Fire crews need to put a large water jet on a fire where nobody should stand, such as a tank farm, a warehouse or a tunnel mouth. They need a portable, remote-controlled fire water monitor. Two people carry it from the vehicle, set it on the ground, couple the hoses and withdraw. From cover they aim the jet and change it from solid stream to fog. It must stay where it was put with nobody near it. It must also hold its aim without power, and a crew member must be able to aim it by hand when the battery is flat. Sometimes only one hose is available, and the free inlet must not spill then.

It works outdoors and wet, and rides in a vehicle locker between calls.

We make fire-fighting equipment. We have our own machining, sheet-metal, welding, coating and assembly shops. Outside suppliers offer every common casting, forging, moulding, extrusion, heat-treatment and electronics service.

| Need | Target or limit |
|---|---|
| Flow | 80 L/s at 1.0 MPa at the inlets |
| Proof pressure | 1.5 MPa |
| Hoses | one or two 80 mm lines, KYK80 snap couplings |
| Nozzle connection | 2.5-7.5 NH hose thread, so that other nozzles fit |
| Aim | 120° sideways, 30° to 90° upward, 7°/s |
| Control | radio from 100 m, and buttons on the unit |
| Aiming by hand | at most 150 N on the handle |
| Battery | 4 h with one drive running a quarter of the time |
| Mass without hoses | at most 40 kg |
| Stowed size | at most 1,000 × 650 × 700 mm |
| Volume | 300 a year |
| Works cost | at most 3,000 US dollars |

---

**Keeping 3.6 kN on the ground**

The jet sets everything. At 1.0 MPa water leaves at up to √(2 × 10⁶ / 1000) = 44.7 m/s, so 80 L/s pushes back with up to 80 × 44.7 = 3.6 kN. That is nine times the weight of a 40 kg unit, so the layout must use the push and not fight it. The unit's own nozzle, at 33.6 m/s, gives only 2.7 kN, but other nozzles fit the thread, so I reckon with 3.6 throughout.

The usual layout stacks the tilt joint on the pan joint. With a swivel and a bend below it, the tilt axis ends up about 350 mm high. At 30° the reaction then meets the ground 350 / tan 30° = 606 mm behind. Rear legs that reach so far, folded straight back behind front legs that reach 411, would need more than 1,000 mm of locker. Instead I loop the pipe up, out to the right and down again. The tilt axis comes to 195 mm above the ground and 140 mm ahead of the pan axis. The reaction now lands 198 mm behind the pan axis at 30° and 140 mm ahead of it at 90°. A fixed rear spike stands 314 mm behind and the front spikes 276 mm ahead, so the jet presses the unit down inside its stance.

It would still slide. At 30° the jet pushes back with 3.1 kN, and only 1.8 kN plus about 0.3 kN of weight holds the spikes down. Ballast at a friction of 0.6 would take more than 300 kg. A two-leg strap weighs a third of a kilogram. It hooks into an eye in the steel plate under the legs; made fast in a V along both ends of the pan range, a leg sees 3.6 kN at most and is rated for 7.5.

The nozzle's axis crosses the tilt axis and lies in one plane with the pan axis. A nozzle only 50 mm off would load a drive with 180 N m all the time.

**Legs that fold and don't yield**

A front spike carries about 1.7 kN with the jet upright. At the edge of the casting above it, 352 mm in, a leg 50 wide and 9.53 thick sees 1,700 × 352 / (50 × 9.53² / 6) = 790 MPa. Structural steel would need 14 mm just to reach its yield point. Spring steel hardened to 45 HRC yields at 1,300 MPa, so the legs are laser cut, cranked and hardened. They turn between the base casting's wings and the S355 plate. One sprung pin a side enters notches in two heels, spread or folded, and ends 7 mm deep in the plate, so it is held on both sides of the heels.

Pads under the wings make them 24 to 32 mm thick round their holes. With 6 mm less I estimate 160 MPa at the hole edges, close to the 165 MPa yield, and a cracked wing would drop a leg under the full jet. Bending stress falls with the square of the thickness, so it is now 160 × (26 / 32)² = 106 MPa at most, a margin of 1.5.

Six bushes, 10.83 mm long, keep the plate off the wings. They stand in recesses of the plate, 0.8 mm deep; at the four pivots these also hold the disc springs that steady the legs. Bushes only as long as the gap between plate and wing would end 0.8 mm short there, and a tight screw would pull the plate up and pinch the heel.

**Two swivels, one design**

With the jet upright the pan swivel takes 3.6 kN × 0.14 m = 504 N m, or about 530 with the turret's weight. The tilt swivel takes 3.6 × 0.133 = 480 N m. The loads are so close that one design serves both, which makes 600 a year and helps the cost aim. Water also pushes each swivel apart with π × 41² × 1.0 = 5.3 kN.

Steel balls running straight on cast aluminium would dent it, as A356 yields at 165 MPa. So two rows of fifty 6 mm balls run between hardened 440C races. I estimate 1,350 N and 3,050 MPa at the worst ball against 4,000 allowed, still to be tested. The turning flange stands 1 mm clear of the housing, because the jet cocks the joint a little.

For the drive I weigh a spur train with a brake against a worm. A single-start worm with a 5° lead holds by itself, so two brakes go, and so does their cost. The price is efficiency. The gearmotor's 5 N m × 56 × 0.25 gives 70 N m with a nearly dry worm; I estimate that tilt needs 43. Speed is 65 / 56 rpm, or 7°/s. Each worm's far end carries a handwheel. For tilt, a coupling and a 216 mm shaft bring it up to the operator.

**Water from hose to fog**

Two branches at 24° join in the base casting, and a flap swings onto whichever inlet has no hose. The bore is 76 mm, where 80 L/s runs at 17.6 m/s.

Welded stainless tube of 3 mm would weigh more than a 7 mm aluminium wall, and each flange and boss would be an extra weld. No straight steel core could be drawn from these bends. Base, loop and elbow are therefore sand cast in A356 with sand cores, and that tooling also suits 300 a year.

In the nozzle a fixed baffle leaves a ring gap of 8.1 mm, about 2,380 mm². A sleeve slides 30 mm over it. Drawn back, it lets the sheet of water strike rubber teeth and break into fog; pushed forward, it turns the sheet into a jet. I estimate 900 N for the sleeve; the bought actuator gives 1,200 N at 5 mm/s. Most of the nozzle's round pieces are turned from 6061 and hard anodised.

**Power, cables and assembly**

A 25.9 V, 5.2 Ah pack, the controller and the receiver sit in a box behind the pan swivel. Its hood is folded from 1.52 mm stainless sheet, since a moulding tool would not pay at this volume. Motors, actuator, handwheels, radio, gauge, drain valve and switches are bought. Two conduits leave the front wall. One goes to the pan motor. The other is tied to the trunk, clipped to the tilt swivel's housing and split for the tilt motor and the actuator.

The flap, rear spike and couplings go into the base first. Each swivel is built on the bench round its turning pipe. The pan swivel is bolted on from below, with a long key through holes in the wings; then come locks, legs and plate. The tilt swivel, hand drive, nozzle, box and cables follow. To change a nozzle, one unplugs the actuator, backs out the lock screw and unscrews the nozzle. With the two cable plugs off, six screws free the hood; its inner leads still tie it to the parts on the floor.

**Check against the brief**

- Flow: not shown yet, even with two hoses. The gap needs 33.6 m/s, or 0.57 MPa, which leaves 0.43 MPa for the whole waterway. One velocity head there is 0.155, and five right-angle bends at an estimated 0.2 to 0.3 of it each take 0.16 to 0.23. For the fork, the walls and the straightener I estimate 0.13 more, so 0.36 at the high end. That makes 0.93 of 1.0 MPa on guessed losses, without the jet's contraction. A gap of 1,960 mm² would need 0.83 MPa, leave only 0.17 and fall some 7 L/s short. The ring between the baffle's rim and the sleeve is wider still, at π × (53² − 44²) = 2,740 mm². The contraction must be worked out and a flow test must confirm both sizes; a smaller baffle would widen the gap, and reach may suffer. A single hose, through one 64 mm inlet, gives less. Whether one hose must also bring 80 L/s is a question for the buyer.
- Proof pressure: to be tested. The pipe wall sees 1.5 × 38 / 7 = 8 MPa; I estimate 87 MPa in the fork against 165.
- Hoses and nozzle connection: met, with KYK80 inlets and the NH thread. The flap closes the free inlet metal to metal, so whether it spills is to be tested. If it does, the flap needs a rubber face.
- Aim: met by layout, with 120° sideways, 30° to 90° upward and 7°/s as rounded (6.96 at the motor's rated speed). The 120° is split 75° left and 45° right, because the loop stands out to the right. Without power the worms hold the aim; whether they still do under the jet's shaking is to be tested; if they creep, the motors need brakes that can be released by hand.
- Control: buttons met. The handset is rated for 150 m; range to be tested.
- Aiming by hand: to be tested. A full 5 N m at the worm takes 104 N on the tilt crank and about 132 N on the pan handle, and the hand must also turn the gearhead. That leaves 18 N on the pan handle; if it takes more, that wheel must grow.
- Battery: met on paper. A quarter of 2.75 A plus 0.2 A for electronics gives 5.9 h. A sweep that never pauses would empty it in under 2 h at full load.
- Mass: estimated at 30 to 35 kg; to be weighed.
- Carrying: open. The one grip serves one person; a second isn't in the model yet.
- Stowed size: met, at about 890 × 530 × 566 mm with legs folded, the turret straight ahead and the nozzle upright.
- Staying put: to be tested, and only with the strap made fast. Without it, friction of 0.6 × 2.1 = 1.3 kN meets 3.1 and the unit slides. The buyer must say what it can be tied to on bare ground.
- Wet and vehicle locker: not shown. The main switch has no seal rating and needs one; box and stowed unit need spray and vibration tests.
- Volume: the processes suit 300 a year.
- Cost: not costed; the parts must be priced before release. The shared swivel, the missing brakes, the sand tooling and the folded hood serve it.

Some weak spots stay open. The base sags by an estimated 20 mm under an upright jet, which leaves 9 mm of air under the leg plate's screws. With a steep jet panned far aside, one rear leg can lift by about 12 mm. Stiffer legs would cut both; a trial on rough ground must decide. The worm wheel's flanks start at about 530 MPa at rated torque and fall to 250 only once run in, so both drives must be run in gently before delivery.

design.py (build123d, millimetres) builds the pieces and their assembly, and ends with product, the parts list, where each made piece names the folder of its shop programs. Its other words: bodies: what moves as one, the first standing still; joins: how the copies of a body hold; joints: a tree, each at 0 in the pose drawn; after: joints that move first; holds_by: the pair that keeps a setting, or hand, or load; stops: copies that meet at the end of a range; couples: gears, screws, belts and cables; springs: their two ends; order: each copy with the way it comes from, and how far; show: about six seconds of the product at work; beside: lies by the product; yearly: how many are made in a year; spec: the ratings, loads, sizes and flows of such a product; drives: what moves each axis; tools: tool points with their payload; harnesses: wires and cables with their ends, holds and runs, cut to length. Part 1 of 4:

FILE: design.py
"""Portable radio-controlled fire water monitor: 80 L/s at 1.0 MPa, with powered pan, tilt and spray pattern."""

from collections import namedtuple
from functools import cache
from math import acos, asin, atan, atan2, cos, degrees, pi, radians, sin, sqrt, tan

from build123d import *


# ---------------------------------------------------------------- hole tables

X, Y, Z = Vector(1, 0, 0), Vector(0, 1, 0), Vector(0, 0, 1)
SIDES = (-1, 1)
ABOVE, BELOW = (Align.CENTER, Align.CENTER, Align.MIN), (Align.CENTER, Align.CENTER, Align.MAX)
COARSE = {2.5: 0.45, 3: 0.5, 4: 0.7, 5: 0.8, 6: 1, 8: 1.25, 10: 1.5, 12: 1.75}
CLEAR = {2.5: 3.1, 3: 3.4, 4: 4.5, 5: 5.5, 6: 6.6, 8: 9, 10: 11}
SINK = {4: 9, 5: 11.2}
Holes = namedtuple("Holes", "at way d depth pitch drilled sink fit")


def plain(at, way, d, depth, sink=0, fit=""):
    """Holes from the points at, along way. fit: "reamed", or "flat" for a counterbore or spot face."""
    return Holes([Vector(p) for p in at], Vector(way), d, depth, 0, depth, sink, fit)


def tapped(at, way, d, depth, pitch=None, drilled=None):
    """Tapped holes; the core is drilled two pitches deeper than the thread unless drilled says otherwise."""
    pitch = pitch or COARSE[d]
    return Holes([Vector(p) for p in at], Vector(way), d, depth, pitch, drilled or depth + 2 * pitch, 0, "")


def polar(r, angle, z=0):
    return Vector(r * cos(radians(angle)), r * sin(radians(angle)), z)


def circle_of(r, count, z=0, start=0):
    return [polar(r, start + 360 * k / count, z) for k in range(count)]


def point(frame, *p):
    return (frame * Pos(*p)).position


def heading(frame, v):
    return point(frame, v) - frame.position


def facing(at, out):
    return Plane(at, z_dir=out).location


# ---------------------------------------------------------------- pose and ranges

PAN, ELEVATION = 12, 51
PAN_LIMITS, ELEVATION_LIMITS, STROKE = (-45, 75), (30, 90), 30  # the pan's 120 degrees lie more to the left, as the loop stands out to the right
PAN_CRANK, TILT_CRANK = 40, 73

# ---------------------------------------------------------------- waterway

PIPE_R, BORE_R = 45, 38
CORD, GROOVE_W, GROOVE_DEPTH = 3.55, 4.8, 3  # O-rings squeezed 15 %
SEAL_RINGS = {14: (18, 1.5), 24: (29, 2)}  # DIN 7603 A by thread: outside, thickness
DRAFT = 1.5
EDGE_BREAK = 0.5  # on the castings' cut edges that a hand meets

# ---------------------------------------------------------------- swivel: z toward the turning pipe, the worm at +x

DRUM_R, DRUM_TOP, DRUM_BACK = 70, 26.5, -38  # the top stays clear of the turning flange when the jet cocks it
SPIGOT_R, SPIGOT_END = 50, -50
CHAMBER_R, CHAMBER_FLOOR, SEAL_R = 59, -9, 44
RACE_R, RACE_GAP, ROW_PITCH, BALL_D, BALL_PLAY, BALLS = 49, 0.3, 9, 6, 0.02, 50
RACE_GROOVE, RACE_LIP = 0.52 * BALL_D, 0.3  # radii: the balls meet the flanks clear of the rounded lips
INNER_SEAT_R, INNER_W, OUTER_SEAT_R, OUTER_W, OUTER_TOP, RACE_CHAMFER = 44, 17, 54, 18.8, -14, 0.3  # the two hardened races
INNER_PRESS, OUTER_PLAY = 0.06, 0.04  # on the diameter
RACE_MID = OUTER_TOP - OUTER_W / 2
RACE_Z = [RACE_MID - s * ROW_PITCH / 2 for s in SIDES]
INNER_FOOT, SHOULDER_R, WEEP_ROOM_R = RACE_MID - INNER_W / 2, 46, 46.4
RETAINER_T, RETAINER_W, RETAINER_GAP, RETAINER_SUNK, RETAINER_GROOVE = 1.2, 5, 6, 1.5, 1.3  # spiral retaining rings hold the races against the water's thrust and the jet's moment
LAND_R, LAND_TO = SEAL_R - GROOVE_DEPTH, DRUM_BACK + 1.5  # the sleeve's hard-anodised nose, on which the water's O-ring runs
MOUTH_GAP, LAND_GAP, RIM_GAP = 0.4, 0.2, 0.55  # room for the jet to cock the sleeve: on the O-ring's wet side, behind the O-ring, and at the rim
MODULE, TEETH, LEAD_ANGLE, WHEEL_W, WHEEL_SEAT_R, PRESSURE_ANGLE, BACKLASH = 2, 56, 5, 16, 46.5, 20, 0.3
WHEEL_PRESS = 0.08  # on the diameter
KEY_W, KEY_L, KEY_SUNK, KEYWAY_TOP = 5, 14, 3, WHEEL_SEAT_R + 2.3  # DIN 6885
WORM_CUT, WORM_NECK_R = 16, 8  # half the threaded length
LEAD = pi * MODULE / cos(radians(LEAD_ANGLE))
WHEEL_R, WORM_R = LEAD * TEETH / 2 / pi, MODULE / 2 / sin(radians(LEAD_ANGLE))  # pitch radii
CENTRES = WHEEL_R + WORM_R
THROAT_RADII, THROAT_SHIFT, THROAT_W, WHEEL_BEVEL = (13, 17), 3.2, 2, 2  # the arcs on which the wheel's flanks wrap the worm
BARREL_R, BARREL_END = 25, 52
JOURNAL_R, BEARING_R, BEARING_W, BEARING_AT = 6, 14, 8, 40  # 6001
WORM_SEAT_R, WORM_SHAFT_R = JOURNAL_R + 0.005, JOURNAL_R - 0.01  # m5 under the bearings, f7 beyond them
BEARING_SEAT_R = BEARING_R - 0.01  # N7
WORM_MOTOR_END, WORM_HAND_END, WORM_PIN = 60, -78, -70
COVER_T, PLATE_T, REGISTER, COVER_SCREW_R = 7, 10, 3.8, 19
LIP_SEAL_R, LIP_SEAL_W, LIP_SEAL_SEAT = 11, 5, 2.2
MOTOR_SEAL_AT, MOTOR_SEAL_W = 32, 7  # keeps grease and seepage from the lower bearing and the motor
GEARHEAD, GEARHEAD_L, GEARHEAD_OFFSET, MOTOR_L, MOTOR_SCREW_R, GLAND_L = 60, 52, 10, 94, 35, 23
MOTOR_SHAFT_R, MOTOR_SHAFT_L, MOTOR_KEY, MOTOR_KEYWAY, MOTOR_PILOT_R = 4, 18, 3, 10, 12
SLEEVE_FACE, PILOT_L, SLEEVE_SCREW_R, SLEEVE_SINK = 27.5, 9, 52, 9
FLANGE_R, FLANGE_T, MOUNT_R = 67, 15, 62
RISER_ANGLES, TILT_ANGLES = (62, -62), (48, -33)  # the screws lie where a driver passes the pipe
STOP_R, STOP_ANGLE, NOTCH_W = 64, 40, 12
CLIP_ANGLE, CLIP_Z, CLIP_SEAT, CLIP_ARM, CLIP_LIFT, CONDUIT_D = 105, -16, 69, 13, 7.5, 8.8
BALL_HOLE_D, BALL_PLUG_FROM, BALL_PLUG_STEP, BALL_PLUG_TO, BALL_PLUG_RELIEF = 8, RACE_R + 2, OUTER_SEAT_R + 0.5, DRUM_R - 1, 0.2
DOWEL_D, DOWEL_L, DOWEL_R, DOWEL_PROUD = 5, 40, 63, 9  # pins both ball plugs, and clocks the housing on its flange
WEEP_ANGLE = 150  # lowest on the tilt swivel
MOTOR_R = GEARHEAD / 2 - 0.2
TIE_W, TIE_T = 4.8, 1.3
LEAD_D, LEAD_ENTRY = 4.5, 15  # a lead's cover ends inside its plug or gland


def mount_points(z, angles):
    return [polar(MOUNT_R, a, z) for angle in angles for a in (angle, 180 - angle)]


HOUSING_MOUNT = tapped(mount_points(DRUM_BACK, RISER_ANGLES + TILT_ANGLES), Z, 8, 15.5)
HOUSING_STOP = tapped([polar(STOP_R, STOP_ANGLE, DRUM_TOP)], -Z, 6, 12)
HOUSING_ENDS = [tapped([(CENTRES + p.X, s * BARREL_END, p.Y) for p in circle_of(COVER_SCREW_R, 3)], -s * Y, 4, 11) for s in SIDES]
HOUSING_PLUGS = plain([(-DRUM_R, 0, z) for z in RACE_Z], X, BALL_HOLE_D, DRUM_R - OUTER_SEAT_R + 2, fit="reamed")
RACE_HOLES = plain([(-OUTER_SEAT_R, 0, z) for z in RACE_Z], X, BALL_D + 0.4, OUTER_SEAT_R - RACE_R + 1)  # the balls go in here
HOUSING_DOWEL = plain([(-DOWEL_R, 0, DRUM_BACK)], Z, DOWEL_D, DOWEL_L - DOWEL_PROUD + 1, fit="reamed")
HOUSING_WEEP = plain([polar(DRUM_R, WEEP_ANGLE, DRUM_BACK + 2.8)], -polar(1, WEEP_ANGLE), 3, DRUM_R - WEEP_ROOM_R + 0.5)
BALL_PLUG_HOLE = plain([(BALL_HOLE_D / 2, 0, DOWEL_R)], -X, DOWEL_D + 0.03, BALL_HOLE_D + 2, fit="reamed")
BALL_PLUG_TAP = tapped([(0, 0, BALL_PLUG_TO)], -Z, 4, 13)  # for a puller
HOUSING_SEATS = [plain([polar(DRUM_R + 1, a, z)], -polar(1, a), 13, DRUM_R + 1 - CLIP_SEAT, fit="flat") for a, z in ((180, 0), (CLIP_ANGLE, CLIP_Z))]
HOUSING_GREASE = tapped([(-CLIP_SEAT, 0, 0)], X, 6, 12.5)
HOUSING_CLIP = tapped([polar(CLIP_SEAT, CLIP_ANGLE, CLIP_Z)], -polar(1, CLIP_ANGLE), 5, 10)
SLEEVE_HOLES = plain(circle_of(SLEEVE_SCREW_R, 8, WHEEL_W / 2, 22.5), Z, CLEAR[6], SLEEVE_FACE - WHEEL_W / 2 + 1)
SLEEVE_SINKS = plain(SLEEVE_HOLES.at, Z, 10.5, SLEEVE_SINK, fit="flat")
FLANGE_HOLES = tapped(circle_of(SLEEVE_SCREW_R, 8, 0, 22.5), Z, 6, 11.2, drilled=12.8)
COVER_HOLES = plain(circle_of(COVER_SCREW_R, 3, COVER_T), -Z, CLEAR[4], COVER_T + 1, SINK[4])
PLATE_HOLES = plain(circle_of(COVER_SCREW_R, 3, PLATE_T), -Z, CLEAR[4], PLATE_T + 1, SINK[4])
PLATE_TAPS = tapped([p + X * GEARHEAD_OFFSET for p in circle_of(MOTOR_SCREW_R, 4, PLATE_T, 45)], -Z, 4, PLATE_T + 1.5)
PIN_D = 3


def cross_pin(r, *heights):
    return plain([(r, 0, z) for z in heights], -X, PIN_D, 2 * r + 1)


def tommy_hole(r, z):
    """For the bar that tightens a round piece"""
    return cross_pin(r, z)._replace(d=5)


def dowel_seat(frame):
    """Takes the dowel of the housing that stands at frame"""
    return plain([point(frame, HOUSING_DOWEL.at[0])], heading(frame, -Z), DOWEL_D + 0.2, DOWEL_PROUD + 0.5)


WORM_PIN_HOLE = cross_pin(JOURNAL_R, WORM_PIN)

# ---------------------------------------------------------------- base

TRUNK_Z, TRUNK_BEND, WORM_Z, COLLAR_Z = 100, 75, 235, 165
COLLAR_TOP, COLLAR_TOP_R = WORM_Z + DRUM_BACK, DRUM_R - 0.8
PAN_SEAT = Pos(0, 0, WORM_Z) * Rot(0, 0, 180)
FORK_X, FORK_ANGLE, BRANCH_L, BRANCH_R, BRANCH_RIM = -202, 24, 142, 47.5, 4
INLET_THREAD_R, INLET_PITCH, INLET_CORE_R, INLET_SEAL_R, INLET_SEAL_L = 37.6, 2.309, 36.1, 38, 5  # G2 1/2
TAIL_L, TAIL_THREAD, TAIL_R, INLET_R, NECK_R, NECK_L, NOSE_R, COUPLING_L = 36, 26, 35.8, 32, 39, 50, 41, 76  # snap coupling KYK80
RING_L, RING_R, RING_FLANGE, SKIRT_R = 33, 51, 5, NOSE_R - 0.1
COUPLING_HOLES = [plain([(s * NECK_R, 0, 40)], -s * X, 6, 3.5, fit="flat") for s in SIDES]  # for a pin spanner, under the release ring
FLAP_T, FLAP_R, FLAP_NECK, FLAP_PIN_D = 8, 34.5, 40, 5
FLAP_ARM = (BRANCH_L - TAIL_L - FLAP_T / 2) * tan(radians(FORK_ANGLE))
FLAP_X = FORK_X - FLAP_ARM / sin(radians(FORK_ANGLE))
FLAP_ROOM = BRANCH_L - TAIL_L + 2.5
FLAP_HOLE = plain([(0, 0, FLAP_NECK / 2)], -Z, FLAP_PIN_D + 0.2, FLAP_NECK + 1)
FLAP_PLUG_Z, FLAP_PLUG_L, FLAP_PAD = 150, 16, (20, -24, 19)  # the pad in the crotch: its point and its back from the hinge, half its width
FLAP_BORE, FLAP_BOSS_R, FLAP_BOSS_GAP, FLAP_BUSH_L, FLAP_PLAY = 10.2, 8.5, 3, 13.5, 0.3  # the flap runs between two bushes, well clear of the cast bosses
FLAP_FOOT, FLAP_PIN_L = TRUNK_Z - FLAP_NECK / 2 - FLAP_PLAY - FLAP_BUSH_L, FLAP_NECK + 2 * FLAP_BUSH_L
REAR_SPIKE_H, REAR_SPIKE_R, REAR_SPIKE_CONE = 30, 14.5, 22
REAR_SPIKE_STUD, REAR_SPIKE_AF, REAR_BOSS_R = 22, 24, 17
WING_Z, WING_TOP, WING_PAD_Y, WING_PAD_H = 54, 78, 30, 8  # the pads make the wings 24 to 32 thick round the holes
HAUNCH_TOP, HAUNCH_FROM, HAUNCH_TO = 86, 46, 62  # the wings thicken toward the trunk
WING = [(-58, 80), (6, 108), (63, 72)]
STRAP_BAR = (44, 103)
BOX_Z, FLOOR_Z = 160, 162
BOX_FEET, BOX_FOOT_R = [(-292, -38), (-292, 38), (-193, 0)], 9

LEG_T, LEG_PLAY, HEEL_R, LEG_TIP_R, LEG_ROOT, LEG_TOE, LEG_BEND_R = 9.53, 0.5, 26.6, 12, 70, 45, 60
PIVOT_X, PIVOT_Y, BUSH_R = 27, 72, 8
LEGS = {"front": (372, 48, 50), "rear": (440, 62, 42)}  # pivot to spike; swing from folded to spread; width at the root
LEG_STOP_D, LEG_STOP_Y, SPREAD_STOP_L, FOLD_STOP_L, EAR_R = 8, 17, 28, 18, 34  # an ear on each heel meets a dowel just as its notch comes under the lock pin
LEG_STOP_R = Vector(PIVOT_X, LEG_STOP_Y).length
DISC_BORE, DISC_D, DISC_T = 16.3, 31.5, 0.8  # a disc spring presses each leg with 600 N, so that it stays where it is put
SPIKE_H, SPIKE_R, SPIKE_CONE = 24, 10, 17
FLATS_AF, FLATS_L = 17, 10  # for a spanner
SPIKE_FLATS_Z, REAR_SPIKE_FLATS_Z = SPIKE_H - FLATS_L - 1.5, REAR_SPIKE_H - FLATS_L - 3
LEG_Z = WING_Z - LEG_PLAY / 2 - LEG_T
LEG_PLATE_Z = WING_Z - LEG_PLAY - 2 * LEG_T
ANCHOR_X, ANCHOR_D, ANCHOR_R = 76, 20, 19  # the strap's eye lies 46 below the tilt motor's sweep
LOCK_R, LOCK_H, KNOB_R, KNOB_H = 9.5, 40, 12.5, 12
LOCK_THREAD_R, LOCK_THREAD_L, LOCK_PITCH, LOCK_BORE_R, LOCK_PIN_R, LOCK_ROOF, LOCK_FLATS_Z = 8, 23.5, 1, 5.65, 11.112 / 2, 36, 3  # 7/16 inch bar
LOCK_TIP, LOCK_SEAT, LOCK_LIFT, KNOB_STUD = -41, -4, 18, 6.5  # the pin ends 7 deep in the leg plate, in double shear
PIVOTS = [(sx * PIVOT_X, sy * PIVOT_Y) for sx in (1, -1) for sy in SIDES]
PLATE_SCREWS = PIVOTS + [(0, s * 45) for s in SIDES]  # two more where the heels press on the leg plate


def stop_bearing(swing):
    """The angle at a leg's pivot between the leg and the dowel that it meets."""
    return degrees(atan2(LEG_STOP_Y, -PIVOT_X)) - swing


SPREAD_STOPS = [(0, s * (PIVOT_Y + LEG_STOP_Y)) for s in SIDES]
FOLD_STOPS = [(sx * (PIVOT_X + p.X), sy * (PIVOT_Y - p.Y)) for sx, leg in zip((1, -1), LEGS.values()) for p in [polar(LEG_STOP_R, stop_bearing(leg[1]))] for sy in SIDES]
LEG_PLATE_STOPS = plain([(*p, LEG_T) for p in SPREAD_STOPS + FOLD_STOPS], -Z, LEG_STOP_D - 0.02, LEG_T + 2, fit="reamed")
LEG_PLATE_LOCKS = plain([(0, s * PIVOT_Y, LEG_T) for s in SIDES], -Z, 11.5, LEG_T + 1)
LEG_PLATE_SEATS = plain([(*p, LEG_T) for p in PIVOTS], -Z, DISC_D + 0.5, DISC_T, fit="flat")
LEG_PLATE_BUSHES = plain([(*p, LEG_T) for p in PLATE_SCREWS[len(PIVOTS):]], -Z, 2 * BUSH_R + 0.5, DISC_T, fit="flat")  # as deep as the springs' seats, so that one bush fits all six screws

BODY_PIVOTS = tapped([(*p, WING_Z) for p in PLATE_SCREWS], Z, 10, HAUNCH_TOP - WING_Z + 3.5)
BODY_LOCKS = tapped([(0, s * PIVOT_Y, WING_Z) for s in SIDES], Z, 2 * LOCK_THREAD_R, WING_TOP - WING_Z + 3.5, LOCK_PITCH)
BODY_STOPS = plain([(*p, WING_Z) for p in SPREAD_STOPS], Z, LEG_STOP_D + 0.2, LEG_PLATE_Z + SPREAD_STOP_L - WING_Z + 1)  # the dowels are tight in the plate only
BODY_SPIKE = tapped([(FLAP_X, 0, REAR_SPIKE_H)], Z, 16, REAR_SPIKE_STUD + 2.5, 1.5)  # blind and dry
BODY_PLUG = tapped([(FLAP_X, 0, FLAP_PLUG_Z)], -Z, 12, FLAP_PLUG_L + 3)
BODY_HINGE = plain(BODY_PLUG.at, -Z, FLAP_BORE, FLAP_PLUG_Z - FLAP_FOOT, fit="flat")
BODY_MOUNT = plain(mount_points(COLLAR_TOP, RISER_ANGLES), -Z, CLEAR[8], COLLAR_TOP - COLLAR_Z + 1)
BODY_DRIVER = plain(mount_points(WING_Z, RISER_ANGLES), Z, CLEAR[8], HAUNCH_TOP - WING_Z + 1)  # a long key reaches the riser screws through the wings
BODY_DOWEL = dowel_seat(PAN_SEAT)
BODY_FEET = tapped([(*p, FLOOR_Z) for p in BOX_FEET], -Z, 5, 12.6)
BRANCHES = [Plane((FORK_X, 0, TRUNK_Z), x_dir=polar(1, 180 - s * (FORK_ANGLE + 90)), z_dir=polar(1, 180 - s * FORK_ANGLE)).location for s in SIDES]

# ---------------------------------------------------------------- loop: origin over the pan axis, x down its slope, z square to the slope

CROWN_Z, SLOPE, LOOP_L, LOOP_Y, TILT_WORM_Y = 335, 45, 198, -225, -110
BENDS = (64, 100, 60)
TILT_FACE_Y = TILT_WORM_Y + DRUM_BACK
TILT_FLANGE_T, HUB_R, HUB_L = 12, 54, 19
FOOT_DROP = CROWN_Z - WORM_Z - SLEEVE_FACE
PLUMB = Vector(-sin(radians(SLOPE)), 0, cos(radians(SLOPE)))
FOOT = Plane(-PLUMB * FOOT_DROP, x_dir=Y.cross(PLUMB), z_dir=PLUMB).location
TILT_SEAT = Plane((LOOP_L, TILT_WORM_Y, 0), x_dir=Z, z_dir=Y).location
LUG_H, LUG_R, LUG_T, HANDLE_Y, EYE_Y = 76, 18, 18, -137, -9
HANDLE_R, HANDLE_L, HANDLE_STUD, GRIP_R = 22.225 / 2, 118, 17.5, 15.5  # 7/8 inch bar
BLOCK_X, BLOCK_Z, BLOCK_T, BLOCK_W, BLOCK_H, BLOCK_Y, BLOCK_SCREWS = -4, 52, 20, 42, 28, TILT_WORM_Y, 14
GAUGE_ANGLE = SLOPE + 30
GAUGE_WAY = Vector(-sin(radians(GAUGE_ANGLE)), 0, cos(radians(GAUGE_ANGLE)))
GAUGE_SEAT, GAUGE_BOSS_R = Vector(-46, -22, -24), 12  # faced square to its thread for a DIN 7603 ring
DRAIN_SEAT, DRAIN_BOSS_R = Vector(252, -200, 0), 22
SHAFT_R, SHAFT_BORE_R, SHAFT_FROM, SHAFT_L, SHAFT_PINS = 11.112 / 2, 5.6, 79, 216, (10, 204)  # 7/16 inch bar
MUFF_R, MUFF_FROM, MUFF_L = 8.5, 61, 38
TILT_HUB, PAN_HUB = 272, 61

LOOP_FOOT = FLANGE_HOLES._replace(at=[point(FOOT, p) for p in FLANGE_HOLES.at], way=PLUMB)
LOOP_MOUNT = plain([point(TILT_SEAT, p) for p in mount_points(DRUM_BACK, TILT_ANGLES)], -Y, CLEAR[8], TILT_FLANGE_T + 1)
LOOP_DOWEL = dowel_seat(TILT_SEAT)
LOOP_HANDLE = tapped([PLUMB * LUG_H + Y * HANDLE_Y], Y, 16, LUG_T + 4, 1.5)  # the stud yields at five times the monitor's weight
HOIST_D = 12  # hoisting eye, countersunk from both sides
LOOP_EYE = [plain([PLUMB * LUG_H + Y * y], -s * Y, HOIST_D, LUG_T + 1, HOIST_D + 2 * EDGE_BREAK) for s, y in zip(SIDES, (EYE_Y, EYE_Y + LUG_T))]
LOOP_BLOCK = tapped([(BLOCK_X, BLOCK_Y + s * BLOCK_SCREWS, BLOCK_Z) for s in SIDES], -Z, 5, 7.4, drilled=8.7)
LOOP_GAUGE = tapped([GAUGE_SEAT], -GAUGE_WAY, 14, 14.5, 1.5, drilled=38)
LOOP_DRAIN = tapped([DRAIN_SEAT], -X, 24, 16.5, 1.5, drilled=34)
BLOCK_BORE = plain([(BLOCK_T / 2, 0, CENTRES - BLOCK_Z)], -X, 11.5, BLOCK_T + 1)
BLOCK_HOLES = plain([(0, s * BLOCK_SCREWS, BLOCK_H) for s in SIDES], -Z, CLEAR[5], BLOCK_H + 1)
BLOCK_SINKS = plain(BLOCK_HOLES.at, -Z, 9.5, 9, fit="flat")
SHAFT_HOLES = cross_pin(SHAFT_R, *SHAFT_PINS)
MUFF_HOLES = cross_pin(MUFF_R, -WORM_PIN - MUFF_FROM, SHAFT_FROM + SHAFT_PINS[0] - MUFF_FROM)

# ---------------------------------------------------------------- elbow: z from its flange, x along the jet

ELBOW_BEND, COLLAR_FROM, COLLAR_TO, COLLAR_R = 70, 74, 110, 48
ELBOW_H = -TILT_WORM_Y - SLEEVE_FACE
NH_R, NH_PITCH, NH_L, THROAT_R = 38.97, 3.387, 25, 32  # 2.5-7.5 NH fire hose thread

# ---------------------------------------------------------------- nozzle: z along the jet from the elbow's collar, x toward the actuator

BASE_R, BASE_L, WAIST_R, WAIST_TO, FLAT_X = 48.5, 21, 46.5, 48, 44
BASE_GAP, LOCK_SCREW_Z, DOG_D, DOG_L = 0.3, 10, 4, 3  # the nozzle is screwed onto its gasket until the lock screw finds its hole in the elbow's timed thread
GASKET_R, GASKET_FROM, GASKET_TO, GASKET_T = 41, 22, 29, 4.8
SLIDE_TO, BODY_L, HEAD_THREAD_R, HEAD_PITCH = 145, 167, 42, 2
SLIDE_SEAL_Z, HEAD_SEAL_Z = 82, 220  # the head's O-ring keeps the water's pressure off the step in the sleeve
VANE_R, VANE_RIM_R, VANE_HUB_R, VANE_L, VANE_T, VANES, VANE_CORNER = 36, 33, 11, 26, 3, 4, 4.5
VANE_PROUD = 0.5  # so that the head clamps the straightener
HEAD_R, SEAT_R, SEAT_Z, SEAT_ANGLE, LIP_R = 53, 37, 232, 50, 51.5  # the seat aims the sheet past the drawn-back sleeve at the teeth
LIP_Z = SEAT_Z + (LIP_R - SEAT_R) / tan(radians(SEAT_ANGLE))
BAFFLE_R, BAFFLE_FROM, BAFFLE_NOSE_R, BAFFLE_ANGLE, BAFFLE_L, BAFFLE_WEB = 44, 232, 13, 62, 21, 10  # the gap narrows to 8.1 at the rim, 2,380 mm2
STEM_R, STEM_STUD, STEM_NOSE = 19.05 / 2, 20, 28  # 3/4 inch bar
CONE_FROM, CONE_TO, SHROUD_R, SLEEVE_TO, BEAD_FROM, BEAD_TO, BEAD = 110, 131, 60.5, 250, 174, 182, 1.5
BUMPER_FROM, BUMPER_R, RIB_FROM, RIB_W, RIBS, BAND_FROM, BAND_R, BAND_TO = 166, 63.5, 173, 10, 12, 217, 73, 255
FOG_TEETH, FOG_TOOTH_W, FOG_TOOTH_T, FOG_TOOTH_H, MOUTH_R = 36, 9, 6, 6, 64
GUIDE_Z, GUIDE_ANGLE, GUIDE_W, GUIDE_DEPTH = 161, 171, 7, 5
HEAD_WAIST, FLUTE_D, FLUTE_R, FLUTE_Z = (43, 199, 215), 8, 35.5, 215  # a groove for lightness; two flutes for the key that screws the head home
BRACKET_Z, BRACKET_T, BRACKET_TO, BRACKET_W = 29, 10, 81.5, 92
BRACKET_FOOT_H, BRACKET_FOOT_T = 23, 6.5
BRACKET_MID = BRACKET_Z + BRACKET_T / 2
ACTUATOR_X, EYE_Z, EYE_SEAT, EYE_T, EYE_PIN_R = 70, 148, 60, 12, 5
PIN_FOOT_R, PIN_FOOT_H, PIN_L, PIN_BORE, PIN_WASHER_T = 9, 3.5, 16.5, 6.2, 1.6

ELBOW_LOCK = plain([(COLLAR_TO + LOCK_SCREW_Z, 0, ELBOW_H + NH_R)], -Z, DOG_D + 0.2, DOG_L + 0.6, fit="flat")
NOZZLE_LOCK = tapped([(BASE_R, 0, LOCK_SCREW_Z)], -X, 6, 14)
NOZZLE_TAPS = tapped([(FLAT_X, s * 9, BRACKET_MID) for s in SIDES], -X, 5, 8.8, drilled=10.2)
BRACKET_HOLES = plain([(BRACKET_TO, p.Y, p.Z) for p in NOZZLE_TAPS.at], -X, CLEAR[5], BRACKET_TO - FLAT_X + 1)
BRACKET_MOUNT = plain([(ACTUATOR_X, s * 20, BRACKET_Z) for s in SIDES], Z, CLEAR[5], BRACKET_T + 1)
SLEEVE_SEAT = plain([(SHROUD_R + 1, 0, EYE_Z)], -X, 2 * PIN_FOOT_R + 1, SHROUD_R + 1 - EYE_SEAT, fit="flat")
SLEEVE_EYE = tapped([(EYE_SEAT, 0, EYE_Z)], -X, 6, 10)
SLEEVE_VENT = plain([polar(SHROUD_R, 30, CONE_TO + 5)], -polar(1, 30), 3, SHROUD_R - HEAD_R + 1)  # for the room between the two O-rings
SLEEVE_GUIDE = tapped([polar(SHROUD_R, GUIDE_ANGLE, GUIDE_Z)], -polar(1, GUIDE_ANGLE), 6, 10)

# ---------------------------------------------------------------- control box

BOX_X, BOX_L, BOX_W, BOX_LOW, BOX_HIGH, HOOD_T, HOOD_BEND_R, HOOD_GAP = -249, 160, 184, 105, 120, 1.52, 1.6, 0.2
RAKE = degrees(atan((BOX_HIGH - BOX_LOW) / BOX_L))
BOX_FRONT = BOX_X + BOX_L / 2
FLOOR_T, SEAL_T, SEAL_SQUEEZE, FRAME_T, FRAME_W = 4.76, 3, 1, 3.04, 10
SPACER_D, LID_WASHER_T, VENT_AT = 5, 1, (58, 60)  # four spacers in the foam gasket set its squeeze
INSIDE_L, INSIDE_W = BOX_L - 2 * HOOD_T, BOX_W - 2 * HOOD_T
LID_SCREWS = [(x, s * (INSIDE_W - FRAME_W) / 2) for x in (-12, 66) for s in SIDES]
BUTTON_D, BUTTON_PITCH, BUTTON_L, BUTTON_PINS = 16, 28, 18, 7
BUTTONS = [(-54, BUTTON_PITCH * (2.5 - k)) for k in range(6)] + [(x, -2.5 * BUTTON_PITCH) for x in (-15, 14)]
WINDOW_X, WINDOW_L, WINDOW_W, WINDOW_LAP, WINDOW_T = -19, 84, 20, 5, 3
LAMPS = [35, 18, 13, 8, 3, -2, -35]
AERIAL = (54, -2.5 * BUTTON_PITCH)
SWITCH_AT, SWITCH_HOLE = (-211, 238), (22, 30)  # KCD4 rocker
SOCKETS, FUSE_AT = [(32, 212), (4, 212), (-69, 189)], (4, 187)  # GX16: pan, tilt and nozzle, charger
PLUG_L, PANEL_CORD, PANEL_GROOVE = 36, 1, (1.45, 0.75)  # an O-ring under each socket's flange: its groove's width and depth
REAR_SCREW_Y = 62
BOARD_T, PANEL_BOARD = 1.6, (-62, 21, 154)  # rear edge, front edge, width
CONTROLLER, CONTROLLER_AT, STANDOFF_L = (66, 100), (14, -24), 12
CONTROLLER_HOLES = [(sx * (CONTROLLER[0] / 2 - 4.5), sy * (CONTROLLER[1] / 2 - 4.5)) for sx in SIDES for sy in SIDES]
BATTERY, BATTERY_X, STRAP_W, STRAP_FOOT, STRAP_SCREW, STRAP_LIP = (42, 132, 70), -45, 24, 12, 75.3, (50, 14)  # two rows of seven 18650 cells with their board and wrap
PAD_T, PAD_FITTED = 6, 4
RECEIVER, RECEIVER_AT, RECEIVER_EAR = (40, 28, 14), (14, 56), 25
BATTERY_PORT, RECEIVER_PORT, RECEIVER_COAX = (23, -45, 50), (-12, -4, 16), (12, 4, 15)  # mouths of their sockets

FLOOR_FEET = plain([(x - BOX_X, y, FLOOR_T) for x, y in BOX_FEET], -Z, CLEAR[5], FLOOR_T + 1, SINK[5])
FLOOR_LID = plain([(*p, FLOOR_T) for p in LID_SCREWS], -Z, CLEAR[3], FLOOR_T + 1)
FLOOR_VENT = tapped([(*VENT_AT, FLOOR_T)], -Z, 6, FLOOR_T + 1.5, 0.75)
FLOOR_STANDOFFS = plain([(CONTROLLER_AT[0] + x, CONTROLLER_AT[1] + y, FLOOR_T) for x, y in CONTROLLER_HOLES], -Z, 4.2, FLOOR_T + 1)
FLOOR_STRAP = tapped([(BATTERY_X, s * STRAP_SCREW, FLOOR_T) for s in SIDES], -Z, 4, FLOOR_T + 1.5)
FLOOR_RECEIVER = tapped([(RECEIVER_AT[0] + s * RECEIVER_EAR, RECEIVER_AT[1], FLOOR_T) for s in SIDES], -Z, 3, FLOOR_T + 1.5)
FLOOR_REAR = tapped([(-INSIDE_L / 2, s * REAR_SCREW_Y, FLOOR_T / 2) for s in SIDES], X, 2.5, 7.5)
FRAME_TAPS = tapped([(*p, FRAME_T) for p in LID_SCREWS], -Z, 3, FRAME_T + 1.5)

# ---------------------------------------------------------------- where the links stand

TURRET = Rot(0, 0, PAN)
LOOP = TURRET * Pos(0, 0, CROWN_Z) * Rot(0, SLOPE, 0)
SWIVELS = [PAN_SEAT, LOOP * TILT_SEAT]
TURNED = [PAN - 180, 90 - SLOPE - ELEVATION]
ROTORS = [frame * Rot(0, 0, a) for frame, a in zip(SWIVELS, TURNED)]
DRIVES = [frame * Plane((CENTRES, 0, 0), x_dir=X, z_dir=s * Y).location for frame, s in zip(SWIVELS, SIDES)]  # z toward the motor
WORM_TURNS = [-s * TEETH * a % 360 for s, a in zip(SIDES, TURNED)]
WORMS = [frame * Rot(0, 0, a) for frame, a in zip(DRIVES, WORM_TURNS)]
FLIP = Rot(180, 0, 0)
HANDS = [frame * FLIP for frame in WORMS]  # z toward the handwheel
PLATES = [frame * Pos(0, 0, BARREL_END) for frame in DRIVES]
COVERS = [frame * FLIP * Pos(0, 0, BARREL_END) for frame in DRIVES]
MOTORS = [frame * Pos(0, 0, PLATE_T) for frame in PLATES]
GLANDS = [frame * Pos(GEARHEAD_OFFSET, 0, GEARHEAD_L + MOTOR_L) for frame in MOTORS]
MOTOR_TIES = [frame * Pos(0, 0, -13) * Rot(0, 0, a) for frame, a in zip(GLANDS, (0, 220))]
TRUNK_TIE = Plane((-TRUNK_BEND - 3, 0, TRUNK_Z), x_dir=Z, z_dir=X).location * Rot(0, 0, 52)
ELBOW = ROTORS[1] * Pos(0, 0, SLEEVE_FACE)
OUTLET = Plane((0, 0, ELBOW_H), x_dir=Z, z_dir=X).location
NOZZLE = ELBOW * OUTLET * Pos(0, 0, COLLAR_TO)
CLIP = SWIVELS[1] * Plane(HOUSING_CLIP.at[0], x_dir=Z, z_dir=-HOUSING_CLIP.way).location
INLETS = [frame * Pos(0, 0, BRANCH_L) for frame in BRANCHES]
LOCKS = [Pos(0, s * PIVOT_Y, WING_TOP) for s in SIDES]
FRONT_LEGS = [Pos(PIVOT_X, s * PIVOT_Y, LEG_Z) * Rot(0, 0, s * LEGS["front"][1]) for s in SIDES]
REAR_LEGS = [Pos(-PIVOT_X, s * PIVOT_Y, LEG_Z) * Rot(0, 0, 180 - s * LEGS["rear"][1]) for s in SIDES]
SPIKES = [leg * Pos(LEGS[kind][0], 0, -LEG_Z) for kind, pair in (("front", FRONT_LEGS), ("rear", REAR_LEGS)) for leg in pair]
FLOOR = Pos(BOX_X, 0, FLOOR_Z)
DECK = FLOOR * Pos(0, 0, FLOOR_T)
PACK, RADIO_SEAT = DECK * Pos(BATTERY_X, 0, PAD_FITTED), DECK * Pos(*RECEIVER_AT)
PANEL = Pos(BOX_X, 0, BOX_Z + (BOX_LOW + BOX_HIGH) / 2) * Rot(0, -RAKE, 0)
WALL_SOCKETS = [Plane((BOX_FRONT, *p), x_dir=Y, z_dir=X).location for p in SOCKETS]
WALL_FUSE = Plane((BOX_FRONT, *FUSE_AT), x_dir=Y, z_dir=X).location
WALL_SWITCH = Plane((SWITCH_AT[0], -BOX_W / 2, SWITCH_AT[1]), x_dir=X, z_dir=-Y).location
HANDSET = Pos(-430, 490, 0) * Rot(0, 0, -90)
WHIP_R, WHIP_L = 5, 165
ROLL, ROLL_R, WEBBING_W, HOOK_L, HOOK_W, HOOK_D = Pos(-455, 612, 0), 60, 25, 100, 50, 10
HANDSET_KEYS = [(s * 12.5, 56 - 26 * row) for row in range(4) for s in SIDES]


# ---------------------------------------------------------------- sketches and features that many pieces share

def outline(*corners, plane=Plane.XY):
    """A face through corners (u, v); (u, v, c) is chamfered, (u, v, 0, r) rounded."""
    with BuildSketch() as sketch:
        with BuildLine():
            Polyline(list(dict.fromkeys(c[:2] for c in corners)), close=True)
        make_face()
        for u, v, *edge in corners:
            if edge:
                corner = sketch.vertices().sort_by_distance((u, v, 0))[0]
                chamfer(corner, edge[0]) if edge[0] else fillet(corner, edge[1])
    face = sketch.face()
    return plane * (face if face.normal_at().Z > 0 else -face)


def half_section(*corners):
    """The half section (radius, z) of a round piece."""
    return outline(*corners, plane=Plane.XZ)


def revolve_in(frame, *corners, mode=Mode.ADD):
    revolve(frame * half_section(*corners), Axis(frame.position, heading(frame, Z)), mode=mode)


def seal_groove(r, z, bore):
    """Corners of an O-ring groove in a shaft of radius r, from z upward."""
    return (r, z), (bore - GROOVE_DEPTH, z), (bore - GROOVE_DEPTH, z + GROOVE_W), (r, z + GROOVE_W)


def stud(d, root, tip, pitch=None):
    """Corners of a male thread with its relief, from the shoulder at root to the tip."""
    pitch, way = pitch or COARSE[d], 1 if tip > root else -1
    core, relief = d / 2 - 0.7 * pitch, root + way * 1.6 * pitch
    return [(core, root), (core, relief), (d / 2, relief), (d / 2, tip, 0.7 * pitch)]


def drill(*tables):
    """Cuts tables of holes into the part that is being built."""
    for t in tables:
        with Locations(*[facing(p, -t.way) for p in t.at]):
            Cylinder(t.d / 2, t.depth, align=BELOW, mode=Mode.SUBTRACT)
            if t.pitch:
                Cylinder(round(t.d - t.pitch, 1) / 2, t.drilled, align=BELOW, mode=Mode.SUBTRACT)
            if t.sink:
                Cone(t.d / 2, t.sink / 2, (t.sink - t.d) / 2, align=BELOW, mode=Mode.SUBTRACT)


def spanner_flats(af, start, length=FLATS_L):
    with Locations(*[(0, s * af, start) for s in SIDES]):
        Box(2 * af, af, length, align=ABOVE, mode=Mode.SUBTRACT)


def mouths(frame, table, inset=0):
    """The places of screws that bear inset below the mouths of a table's holes."""
    return [frame * facing(p + table.way * inset, -table.way) for p in table.at]


def pipe_path(corners, radii):
    """A centre line through square corners, each bent with its radius."""
    corners = [Vector(c) for c in corners]
    with BuildLine() as path:
        at = corners[0]
        for before, corner, after, r in zip(corners, corners[1:], corners[2:], radii):
            come, go = (corner - before).normalized(), (after - corner).normalized()
            Line(at, corner - come * r)
            at = corner + go * r
            TangentArc(corner - come * r, at, tangent=come)
        Line(at, corners[-1])
    return path.wire()


def pipe(path, r, mode=Mode.ADD):
    sweep(Face(Wire.make_circle(r, Plane(path @ 0, x_dir=Y, z_dir=path % 0))), path, mode=mode)


def boss(at, out, r, length):
    """A drafted boss whose face lies at at, reaching length back into the casting."""
    with Locations(facing(at, out)):
        Cone(r + length * tan(radians(2 * DRAFT)), r, length, align=BELOW)


def blend(part, r):
    """Fillets the seam where the last feature grows out of a casting."""
    fillet(part.edges(Select.NEW), r)


def break_edges(part, *seats):
    """Chamfers the outlines of the cut faces that lie in the planes of seats."""
    faces = [face for seat in seats for face in part.faces().filter_by(Plane(seat)) if Plane(seat).contains(face.center(), 0.01)]
    chamfer([edge for face in faces for edge in face.outer_wire().edges()], EDGE_BREAK)


def turning_flange(frame):
    """The flange by which a turning pipe sits on its swivel sleeve."""
    revolve_in(frame, (0, 0), (FLANGE_R, 0), (FLANGE_R, FLANGE_T, 0, 2), (PIPE_R + 3, FLANGE_T + 1.5), (PIPE_R - 3, FLANGE_T + 6), (0, FLANGE_T + 6))


def socket(frame, r, depth):
    """A counterbore for a spigot, with a lead-in for its O-ring."""
    revolve_in(frame, (0, 0), (r + 1, 0), (r, 1), (r, depth), (0, depth), mode=Mode.SUBTRACT)


def stop_notch(start, span, width=NOTCH_W):
    """The arc in a turning flange through which the stop screw's head runs."""
    with BuildSketch() as sketch:
        SlotArc(Edge.make_three_point_arc(*[polar(STOP_R, start + span * k / 2) for k in range(3)]), width)
    return sketch.face()


PAN_NOTCH = (STOP_ANGLE + 180 - PAN_LIMITS[1], PAN_LIMITS[1] - PAN_LIMITS[0])
TILT_NOTCH = (STOP_ANGLE - 90 + SLOPE + ELEVATION_LIMITS[0], ELEVATION_LIMITS[1] - ELEVATION_LIMITS[0])
SPIGOT_ROOM, PILOT_ROOM = DRUM_BACK - SPIGOT_END + 0.5, PILOT_L + 0.5


# ---------------------------------------------------------------- base

def trunk_path(top=COLLAR_TOP):
    return pipe_path([(FORK_X - 30, 0, TRUNK_Z), (0, 0, TRUNK_Z), (0, 0, top)], [TRUNK_BEND])


def fork(*corners):
    """Both branches of the Y from one half section."""
    with BuildPart() as part:
        revolve_in(BRANCHES[0], *corners)
        split(bisect_by=Plane.XZ)
        mirror(about=Plane.XZ)
    return part.part


def fork_web(length, tip):
    """The kite between the branches' axes, in plan."""
    a, b = [point(frame, 0, 0, length) for frame in BRANCHES]
    return outline((FORK_X - 8, 0), (a.X, a.Y), tip, (b.X, b.Y), plane=Plane.XY.offset(TRUNK_Z))


def crotch_pad():
    tip, back, half = FLAP_PAD
    return outline((tip, 0, 0, 5), (back, half, 0, 8), (back, -half, 0, 8), plane=Plane((FLAP_X, 0, FLAP_PLUG_Z), x_dir=X, z_dir=-Z))


def wing_plan(inner=0):
    """The plate that carries the legs; with inner, only one wing from there outward."""
    near = [(x, -y, 0, 7) for x, y in WING]
    far = [(WING[-1][0], -inner), (WING[0][0], -inner)] if inner else [(x, y, 0, 7) for x, y in WING[::-1]]
    return outline(*near, *far)


@cache
def y_body_skin():
    with BuildPart() as part:
        half = [(HAUNCH_FROM, HAUNCH_TOP, 0, 12), (HAUNCH_TO, WING_TOP, 0, 12), (2 * PIVOT_Y, WING_TOP), (2 * PIVOT_Y, WING_Z + WING_PAD_H)]
        extrude(outline(*half, *[(-y, *rest) for y, *rest in half[::-1]], plane=Plane.YZ), PIVOT_Y, both=True)
        extrude(wing_plan(), TRUNK_Z, mode=Mode.INTERSECT)
        tops = part.faces().filter_by(lambda f: f.normal_at().Z > 0.5)
        fillet([e for f in tops for e in f.edges() if e.bounding_box().size.Y > 0.1], 3)
        pipe(trunk_path(), PIPE_R)
        blend(part, 2.5)
        mirror(extrude(Pos(0, 0, WING_Z) * wing_plan(WING_PAD_Y), WING_PAD_H), Plane.XZ)
        fillet([e for e in part.edges().filter_by(Axis.X) if abs(e.center().Z - WING_Z - WING_PAD_H) < 0.01], 5)
        # two gussets with their cross bar
        for s in SIDES:
            extrude(outline((-25, WING_TOP - 2), (57.5, WING_TOP - 2), (57.5, 110, 0, 10), (28, 160), plane=Plane.XZ.offset(s * 20)), 4, both=True)
            blend(part, 2)
        with Locations(facing((STRAP_BAR[0], 0, STRAP_BAR[1]), Y)):
            Cylinder(10, 80)
        blend(part, 2)
        revolve(half_section((0, COLLAR_Z), (DRUM_R, COLLAR_Z), (COLLAR_TOP_R, COLLAR_TOP), (0, COLLAR_TOP)), Axis.Z)
        # the fork, and the bead where it meets the trunk
        add(fork((0, 4), (PIPE_R - 2, 4), (BRANCH_R, 50), (BRANCH_R, BRANCH_L, 0, BRANCH_RIM), (0, BRANCH_L)))
        extrude(fork_web(BRANCH_L - 12, (FLAP_X - 28, 0)), PIPE_R - 1.5, both=True)
        revolve_in(facing((FORK_X + 2, 0, TRUNK_Z), X), (PIPE_R - 2, -9), (BRANCH_R, -6, 0, 3), (BRANCH_R, 6, 0, 3), (PIPE_R - 2, 9))
        boss(BODY_SPIKE.at[0], -Z, REAR_BOSS_R, 32)
        extrude(crotch_pad(), 10, dir=-Z, taper=-2 * DRAFT)
        for p in BODY_FEET.at:
            boss(p, Z, BOX_FOOT_R, 22)
    return part.part


def y_body_waterway(top=COLLAR_TOP, mouth=BRANCH_L, mouth_r=INLET_CORE_R):
    with BuildPart() as part:
        add(fork((0, 4), (BORE_R - 2, 4), (BORE_R + 2, 50), (BORE_R + 2, FLAP_ROOM), (mouth_r, FLAP_ROOM), (mouth_r, mouth), (0, mouth)))
        extrude(fork_web(FLAP_ROOM, (FORK_X - FLAP_ROOM / cos(radians(FORK_ANGLE)), 0)), BORE_R - 1.5, both=True)
        pipe(trunk_path(top), BORE_R)
        for s in SIDES:  # the flap's hinge bosses
            with Locations(facing((FLAP_X, 0, TRUNK_Z + s * (FLAP_NECK / 2 + FLAP_BOSS_GAP)), s * Z)):
                Cylinder(FLAP_BOSS_R, 25, align=ABOVE, mode=Mode.SUBTRACT)
    return part.part


def make_y_body():
    with BuildPart() as part:
        add(y_body_skin())
        add(y_body_waterway(), mode=Mode.SUBTRACT)
        for frame in INLETS:
            end = FLAP_ROOM - BRANCH_L
            revolve_in(frame, (0, 0), (INLET_SEAL_R + 0.5, 0), (INLET_SEAL_R, -0.5), (INLET_SEAL_R, -INLET_SEAL_L),
                       (INLET_THREAD_R, -INLET_SEAL_L), (INLET_THREAD_R, end), (0, end), mode=Mode.SUBTRACT)
        socket(Pos(0, 0, COLLAR_TOP) * FLIP, SPIGOT_R, SPIGOT_ROOM)
        drill(BODY_PIVOTS, BODY_LOCKS, BODY_STOPS, BODY_SPIKE, BODY_PLUG, BODY_HINGE, BODY_MOUNT, BODY_DRIVER, BODY_DOWEL, BODY_FEET)
        break_edges(part, *[Pos(0, 0, z) for z in (REAR_SPIKE_H, WING_Z, FLOOR_Z, COLLAR_Z, COLLAR_TOP)])
    return part.part

def make_coupling():
    """Male snap coupling KYK80 with a G2 1/2 tail, whose end is the flap's seat."""
    with BuildPart() as part:
        revolve(half_section((INLET_R, -TAIL_L, 0.3), (TAIL_R, -TAIL_L, 0.5), (TAIL_R, -TAIL_THREAD - 2), (INLET_THREAD_R, -TAIL_THREAD), (INLET_THREAD_R, -4), (TAIL_R, -4), (TAIL_R, 0),
                             (NECK_R, 0), (NECK_R, NECK_L), (NOSE_R, NECK_L, 0.4), (NOSE_R, COUPLING_L, 0, 2.5), (INLET_R, COUPLING_L, 2.5)), Axis.Z)
        drill(*COUPLING_HOLES)
    return part.part


def make_release_ring():
    with BuildPart() as part:
        revolve(half_section((NECK_R + 0.1, 0, 0.5), (RING_R, 0, 0, 1), (RING_R, RING_FLANGE - 2, 0, 1), (SKIRT_R, RING_FLANGE + 1, 0, 3), (SKIRT_R, RING_L, 0.6), (NECK_R + 0.1, RING_L, 0.3)), Axis.Z)
    return part.part


def flap_outline():
    with BuildSketch(Plane.XZ) as sketch:
        with Locations((FLAP_ARM, 0)):
            Circle(FLAP_R)
        with Locations((-FLAP_T / 2, 0)):
            Rectangle(FLAP_ARM, FLAP_NECK, align=(Align.MIN, Align.CENTER))
        fillet(sketch.vertices().filter_by_position(Axis.X, 0, FLAP_ARM), 11)
    return sketch.sketch.face()


def make_flap():
    """Swings onto whichever inlet has no hose"""
    with BuildPart() as part:
        extrude(flap_outline(), FLAP_T / 2, both=True)
        drill(FLAP_HOLE)
    return part.part


def make_flap_pin():
    with BuildPart() as part:
        Cylinder(FLAP_PIN_D / 2, FLAP_PIN_L, align=ABOVE)
        chamfer(part.edges().filter_by(GeomType.CIRCLE), 0.6)
    return part.part


def make_flap_bush():
    with BuildPart() as part:
        bore, r = FLAP_HOLE.d / 2, FLAP_BORE / 2 - 0.04
        revolve(half_section((bore, 0), (r, 0, 0.5), (r, FLAP_BUSH_L, 0.5), (bore, FLAP_BUSH_L)), Axis.Z)
    return part.part


def make_rear_spike():
    """Its shoulder is drawn hard against the body's boss."""
    with BuildPart() as part:
        top = REAR_SPIKE_H + REAR_SPIKE_STUD
        revolve(half_section((0, 0), (0.8, 0), (REAR_SPIKE_R, REAR_SPIKE_CONE), (REAR_SPIKE_R, REAR_SPIKE_H, 0.5), *stud(BODY_SPIKE.d, REAR_SPIKE_H, top, BODY_SPIKE.pitch), (0, top)), Axis.Z)
        spanner_flats(REAR_SPIKE_AF, REAR_SPIKE_FLATS_Z)
    return part.part


SPIKE_TAP = tapped([(0, 0, SPIKE_H)], -Z, 8, 12.5)


def make_leg_spike():
    with BuildPart() as part:
        revolve(half_section((0, 0), (0.8, 0), (SPIKE_R, SPIKE_CONE), (SPIKE_R, SPIKE_H, 0.5), (0, SPIKE_H)), Axis.Z)
        drill(SPIKE_TAP)
        spanner_flats(FLATS_AF, SPIKE_FLATS_Z)
    return part.part


def leg_plan(length, swing, width):
    """A leg from above. The heel has a notch for the lock pin and an ear for a stop, when spread and when folded, for either side."""
    ear = polar(EAR_R, stop_bearing(swing) - degrees(asin(LEG_STOP_D / 2 / LEG_STOP_R)))
    with BuildSketch() as sketch:
        Circle(HEEL_R)
        add([outline((0, 0), (ear.X, s * ear.Y, 0, 1), (ear.X + 8, s * (ear.Y - 2), 0, 4), (ear.X + 22, s * width / 4)) for s in SIDES])
        Polygon((0, -width / 2), (LEG_ROOT, -width / 2), (length, -LEG_TIP_R), (length, LEG_TIP_R), (LEG_ROOT, width / 2), (0, width / 2), align=None)
        with Locations((length, 0)):
            Circle(LEG_TIP_R)
            Circle(CLEAR[8] / 2, mode=Mode.SUBTRACT)
        Circle(BUSH_R + 0.15, mode=Mode.SUBTRACT)
        with Locations(*[polar(PIVOT_X, 180 + k * swing) for k in (-1, 0, 1)]):
            Circle(LOCK_BORE_R + 0.2, mode=Mode.SUBTRACT)
    return sketch.face()


def leg_slope(length):
    return atan((LEG_Z - SPIKE_H) / (length - LEG_ROOT - LEG_TOE))


def leg_side(length):
    """A leg from the side: level at heel and toe, with a crank between them."""
    drop, shift, toe, end = LEG_Z - SPIKE_H, LEG_T * tan(leg_slope(length) / 2), length - LEG_TOE, length + 2 * LEG_TIP_R
    return outline((-2 * HEEL_R, 0), (LEG_ROOT, 0, 0, LEG_BEND_R), (toe, -drop, 0, LEG_BEND_R + LEG_T), (end, -drop), (end, LEG_T - drop),
                   (toe + shift, LEG_T - drop, 0, LEG_BEND_R), (LEG_ROOT + shift, LEG_T, 0, LEG_BEND_R + LEG_T), (-2 * HEEL_R, LEG_T), plane=Plane.XZ)


def leg(length, swing, width):
    with BuildPart() as part:
        extrude(leg_side(length), width, both=True)
        extrude(leg_plan(length, swing, width), LEG_Z, both=True, mode=Mode.INTERSECT)
    return part.part


def make_front_leg():
    return leg(*LEGS["front"])


def make_rear_leg():
    return leg(*LEGS["rear"])


def leg_plate_plan():
    side, tip = PIVOT_X + 19, ANCHOR_X + ANCHOR_R
    half = [(8, 31, 0, 10), (-side + 6, 31, 0, 10), (-side, PIVOT_Y + 12, 0, 14), (-16, PIVOT_Y + 27, 0, 20), (16, PIVOT_Y + 27, 0, 20), (side, PIVOT_Y + 12, 0, 14),
            (side - 6, ANCHOR_R, 0, 10), (tip, ANCHOR_R, 0, ANCHOR_R - 1)]
    with BuildSketch() as sketch:
        add(outline(*half, *[(x, -y, *rest) for x, y, *rest in half[::-1]]))
        with Locations(*PLATE_SCREWS):
            Circle(CLEAR[10] / 2, mode=Mode.SUBTRACT)
        with Locations((ANCHOR_X, 0)):
            Circle(ANCHOR_D / 2, mode=Mode.SUBTRACT)
    return sketch.face()


def make_leg_plate():
    """Carries the legs' stops, the tips of the lock pins and the anchor strap's eye."""
    with BuildPart() as part:
        extrude(leg_plate_plan(), LEG_T)
        drill(LEG_PLATE_STOPS, LEG_PLATE_LOCKS, LEG_PLATE_SEATS, LEG_PLATE_BUSHES)
    return part.part


def make_pivot_bush():
    with BuildPart() as part:
        length = LEG_T + LEG_PLAY + DISC_T
        revolve(half_section((5.25, 0), (BUSH_R, 0, 0.3), (BUSH_R, length, 0.3), (5.25, length)), Axis.Z)
    return part.part


def make_lock_barrel():
    with BuildPart() as part:
        revolve(half_section((LOCK_BORE_R, -LOCK_THREAD_L), *stud(2 * LOCK_THREAD_R, 0, -LOCK_THREAD_L, LOCK_PITCH)[::-1], (LOCK_R, 0), (LOCK_R, LOCK_H, 0.8),
                             (3.1, LOCK_H), (3.1, LOCK_ROOF), (LOCK_BORE_R, LOCK_ROOF)), Axis.Z)
        spanner_flats(FLATS_AF, LOCK_FLATS_Z)
    return part.part


def make_lock_pin():
    with BuildPart() as part:
        r, stop, top = LOCK_PIN_R, LOCK_ROOF - LOCK_LIFT, LOCK_H + KNOB_STUD
        revolve(half_section((0, LOCK_TIP), (r, LOCK_TIP, 1.5), (r, LOCK_SEAT), (4, LOCK_SEAT), (4, stop), (3, stop), (3, LOCK_H), *stud(4, LOCK_H, top), (0, top)), Axis.Z)
    return part.part


KNOB_TAP = tapped([(0, 0, 0)], Z, 4, KNOB_STUD + 1.2)


def make_lock_knob():
    with BuildPart() as part:
        revolve(half_section((0, 0), (KNOB_R, 0, 0, 2), (KNOB_R, KNOB_H, 0, 5), (0, KNOB_H)), Axis.Z)
        drill(KNOB_TAP)
    return part.part


SPRING_D, SPRING_WIRE, SPRING_COILS, SPRING_FREE = 10.5, 1, 14, 54  # 10 N down, 23 N lifted


def make_lock_spring():
    return ring(SPRING_D / 2 - SPRING_WIRE, SPRING_D / 2, LOCK_ROOF - LOCK_SEAT)


# ---------------------------------------------------------------- swivel and worm drive, the same for pan and tilt

def housing_skin(top=DRUM_TOP, back=DRUM_BACK, end=BARREL_END):
    lean = tan(radians(DRAFT))
    with BuildPart() as part:
        revolve_in(Rot(0, 0, 180), (0, back), (DRUM_R + back * lean, back), (DRUM_R, 0), (DRUM_R - top * lean, top), (0, top))
        with Locations(Plane((CENTRES, 0, 0), x_dir=X, z_dir=Y)):
            Cylinder(BARREL_R, 2 * end)
    return part.part


def race_centre(side):
    """The radius to the middle of a groove's arc. side: 1 for the outer race, -1 for the inner."""
    return RACE_R + side * (BALL_D / 2 + BALL_PLAY - RACE_GROOVE)


def race_section(side, stock=0):
    """The half section of a race. stock: what is left for grinding on its seat, faces and grooves."""
    seat, width = (OUTER_SEAT_R - OUTER_PLAY / 2, OUTER_W) if side > 0 else (INNER_SEAT_R, INNER_W)
    land, back = RACE_R + side * RACE_GAP, seat + side * stock
    with BuildSketch() as sketch:
        with Locations(((land + back) / 2, RACE_MID)):
            Rectangle(abs(back - land), width + 2 * stock)
        chamfer(sketch.vertices().filter_by(lambda v: abs(v.X - back) < 0.01), RACE_CHAMFER + 2 * stock)
        chamfer(sketch.vertices().filter_by(lambda v: abs(v.X - land) < 0.01), RACE_CHAMFER + stock)
        with Locations(*[(race_centre(side), z) for z in RACE_Z]):
            Circle(RACE_GROOVE - stock, mode=Mode.SUBTRACT)
        fillet(sketch.vertices(Select.LAST).filter_by(lambda v: abs(v.X - land) < 0.01), RACE_LIP)
    return Plane.XZ * sketch.face()


def make_inner_race():
    """Hardened to 58 HRC and ground; warmed, and pressed on the sleeve with jointing compound"""
    with BuildPart() as part:
        revolve(race_section(-1), Axis.Z)
    return part.part


def make_outer_race():
    """Hardened to 58 HRC and ground; slid into the housing with jointing compound, and kept from turning by the ball plugs"""
    with BuildPart() as part:
        revolve(race_section(1), Axis.Z)
        drill(RACE_HOLES)
    return part.part
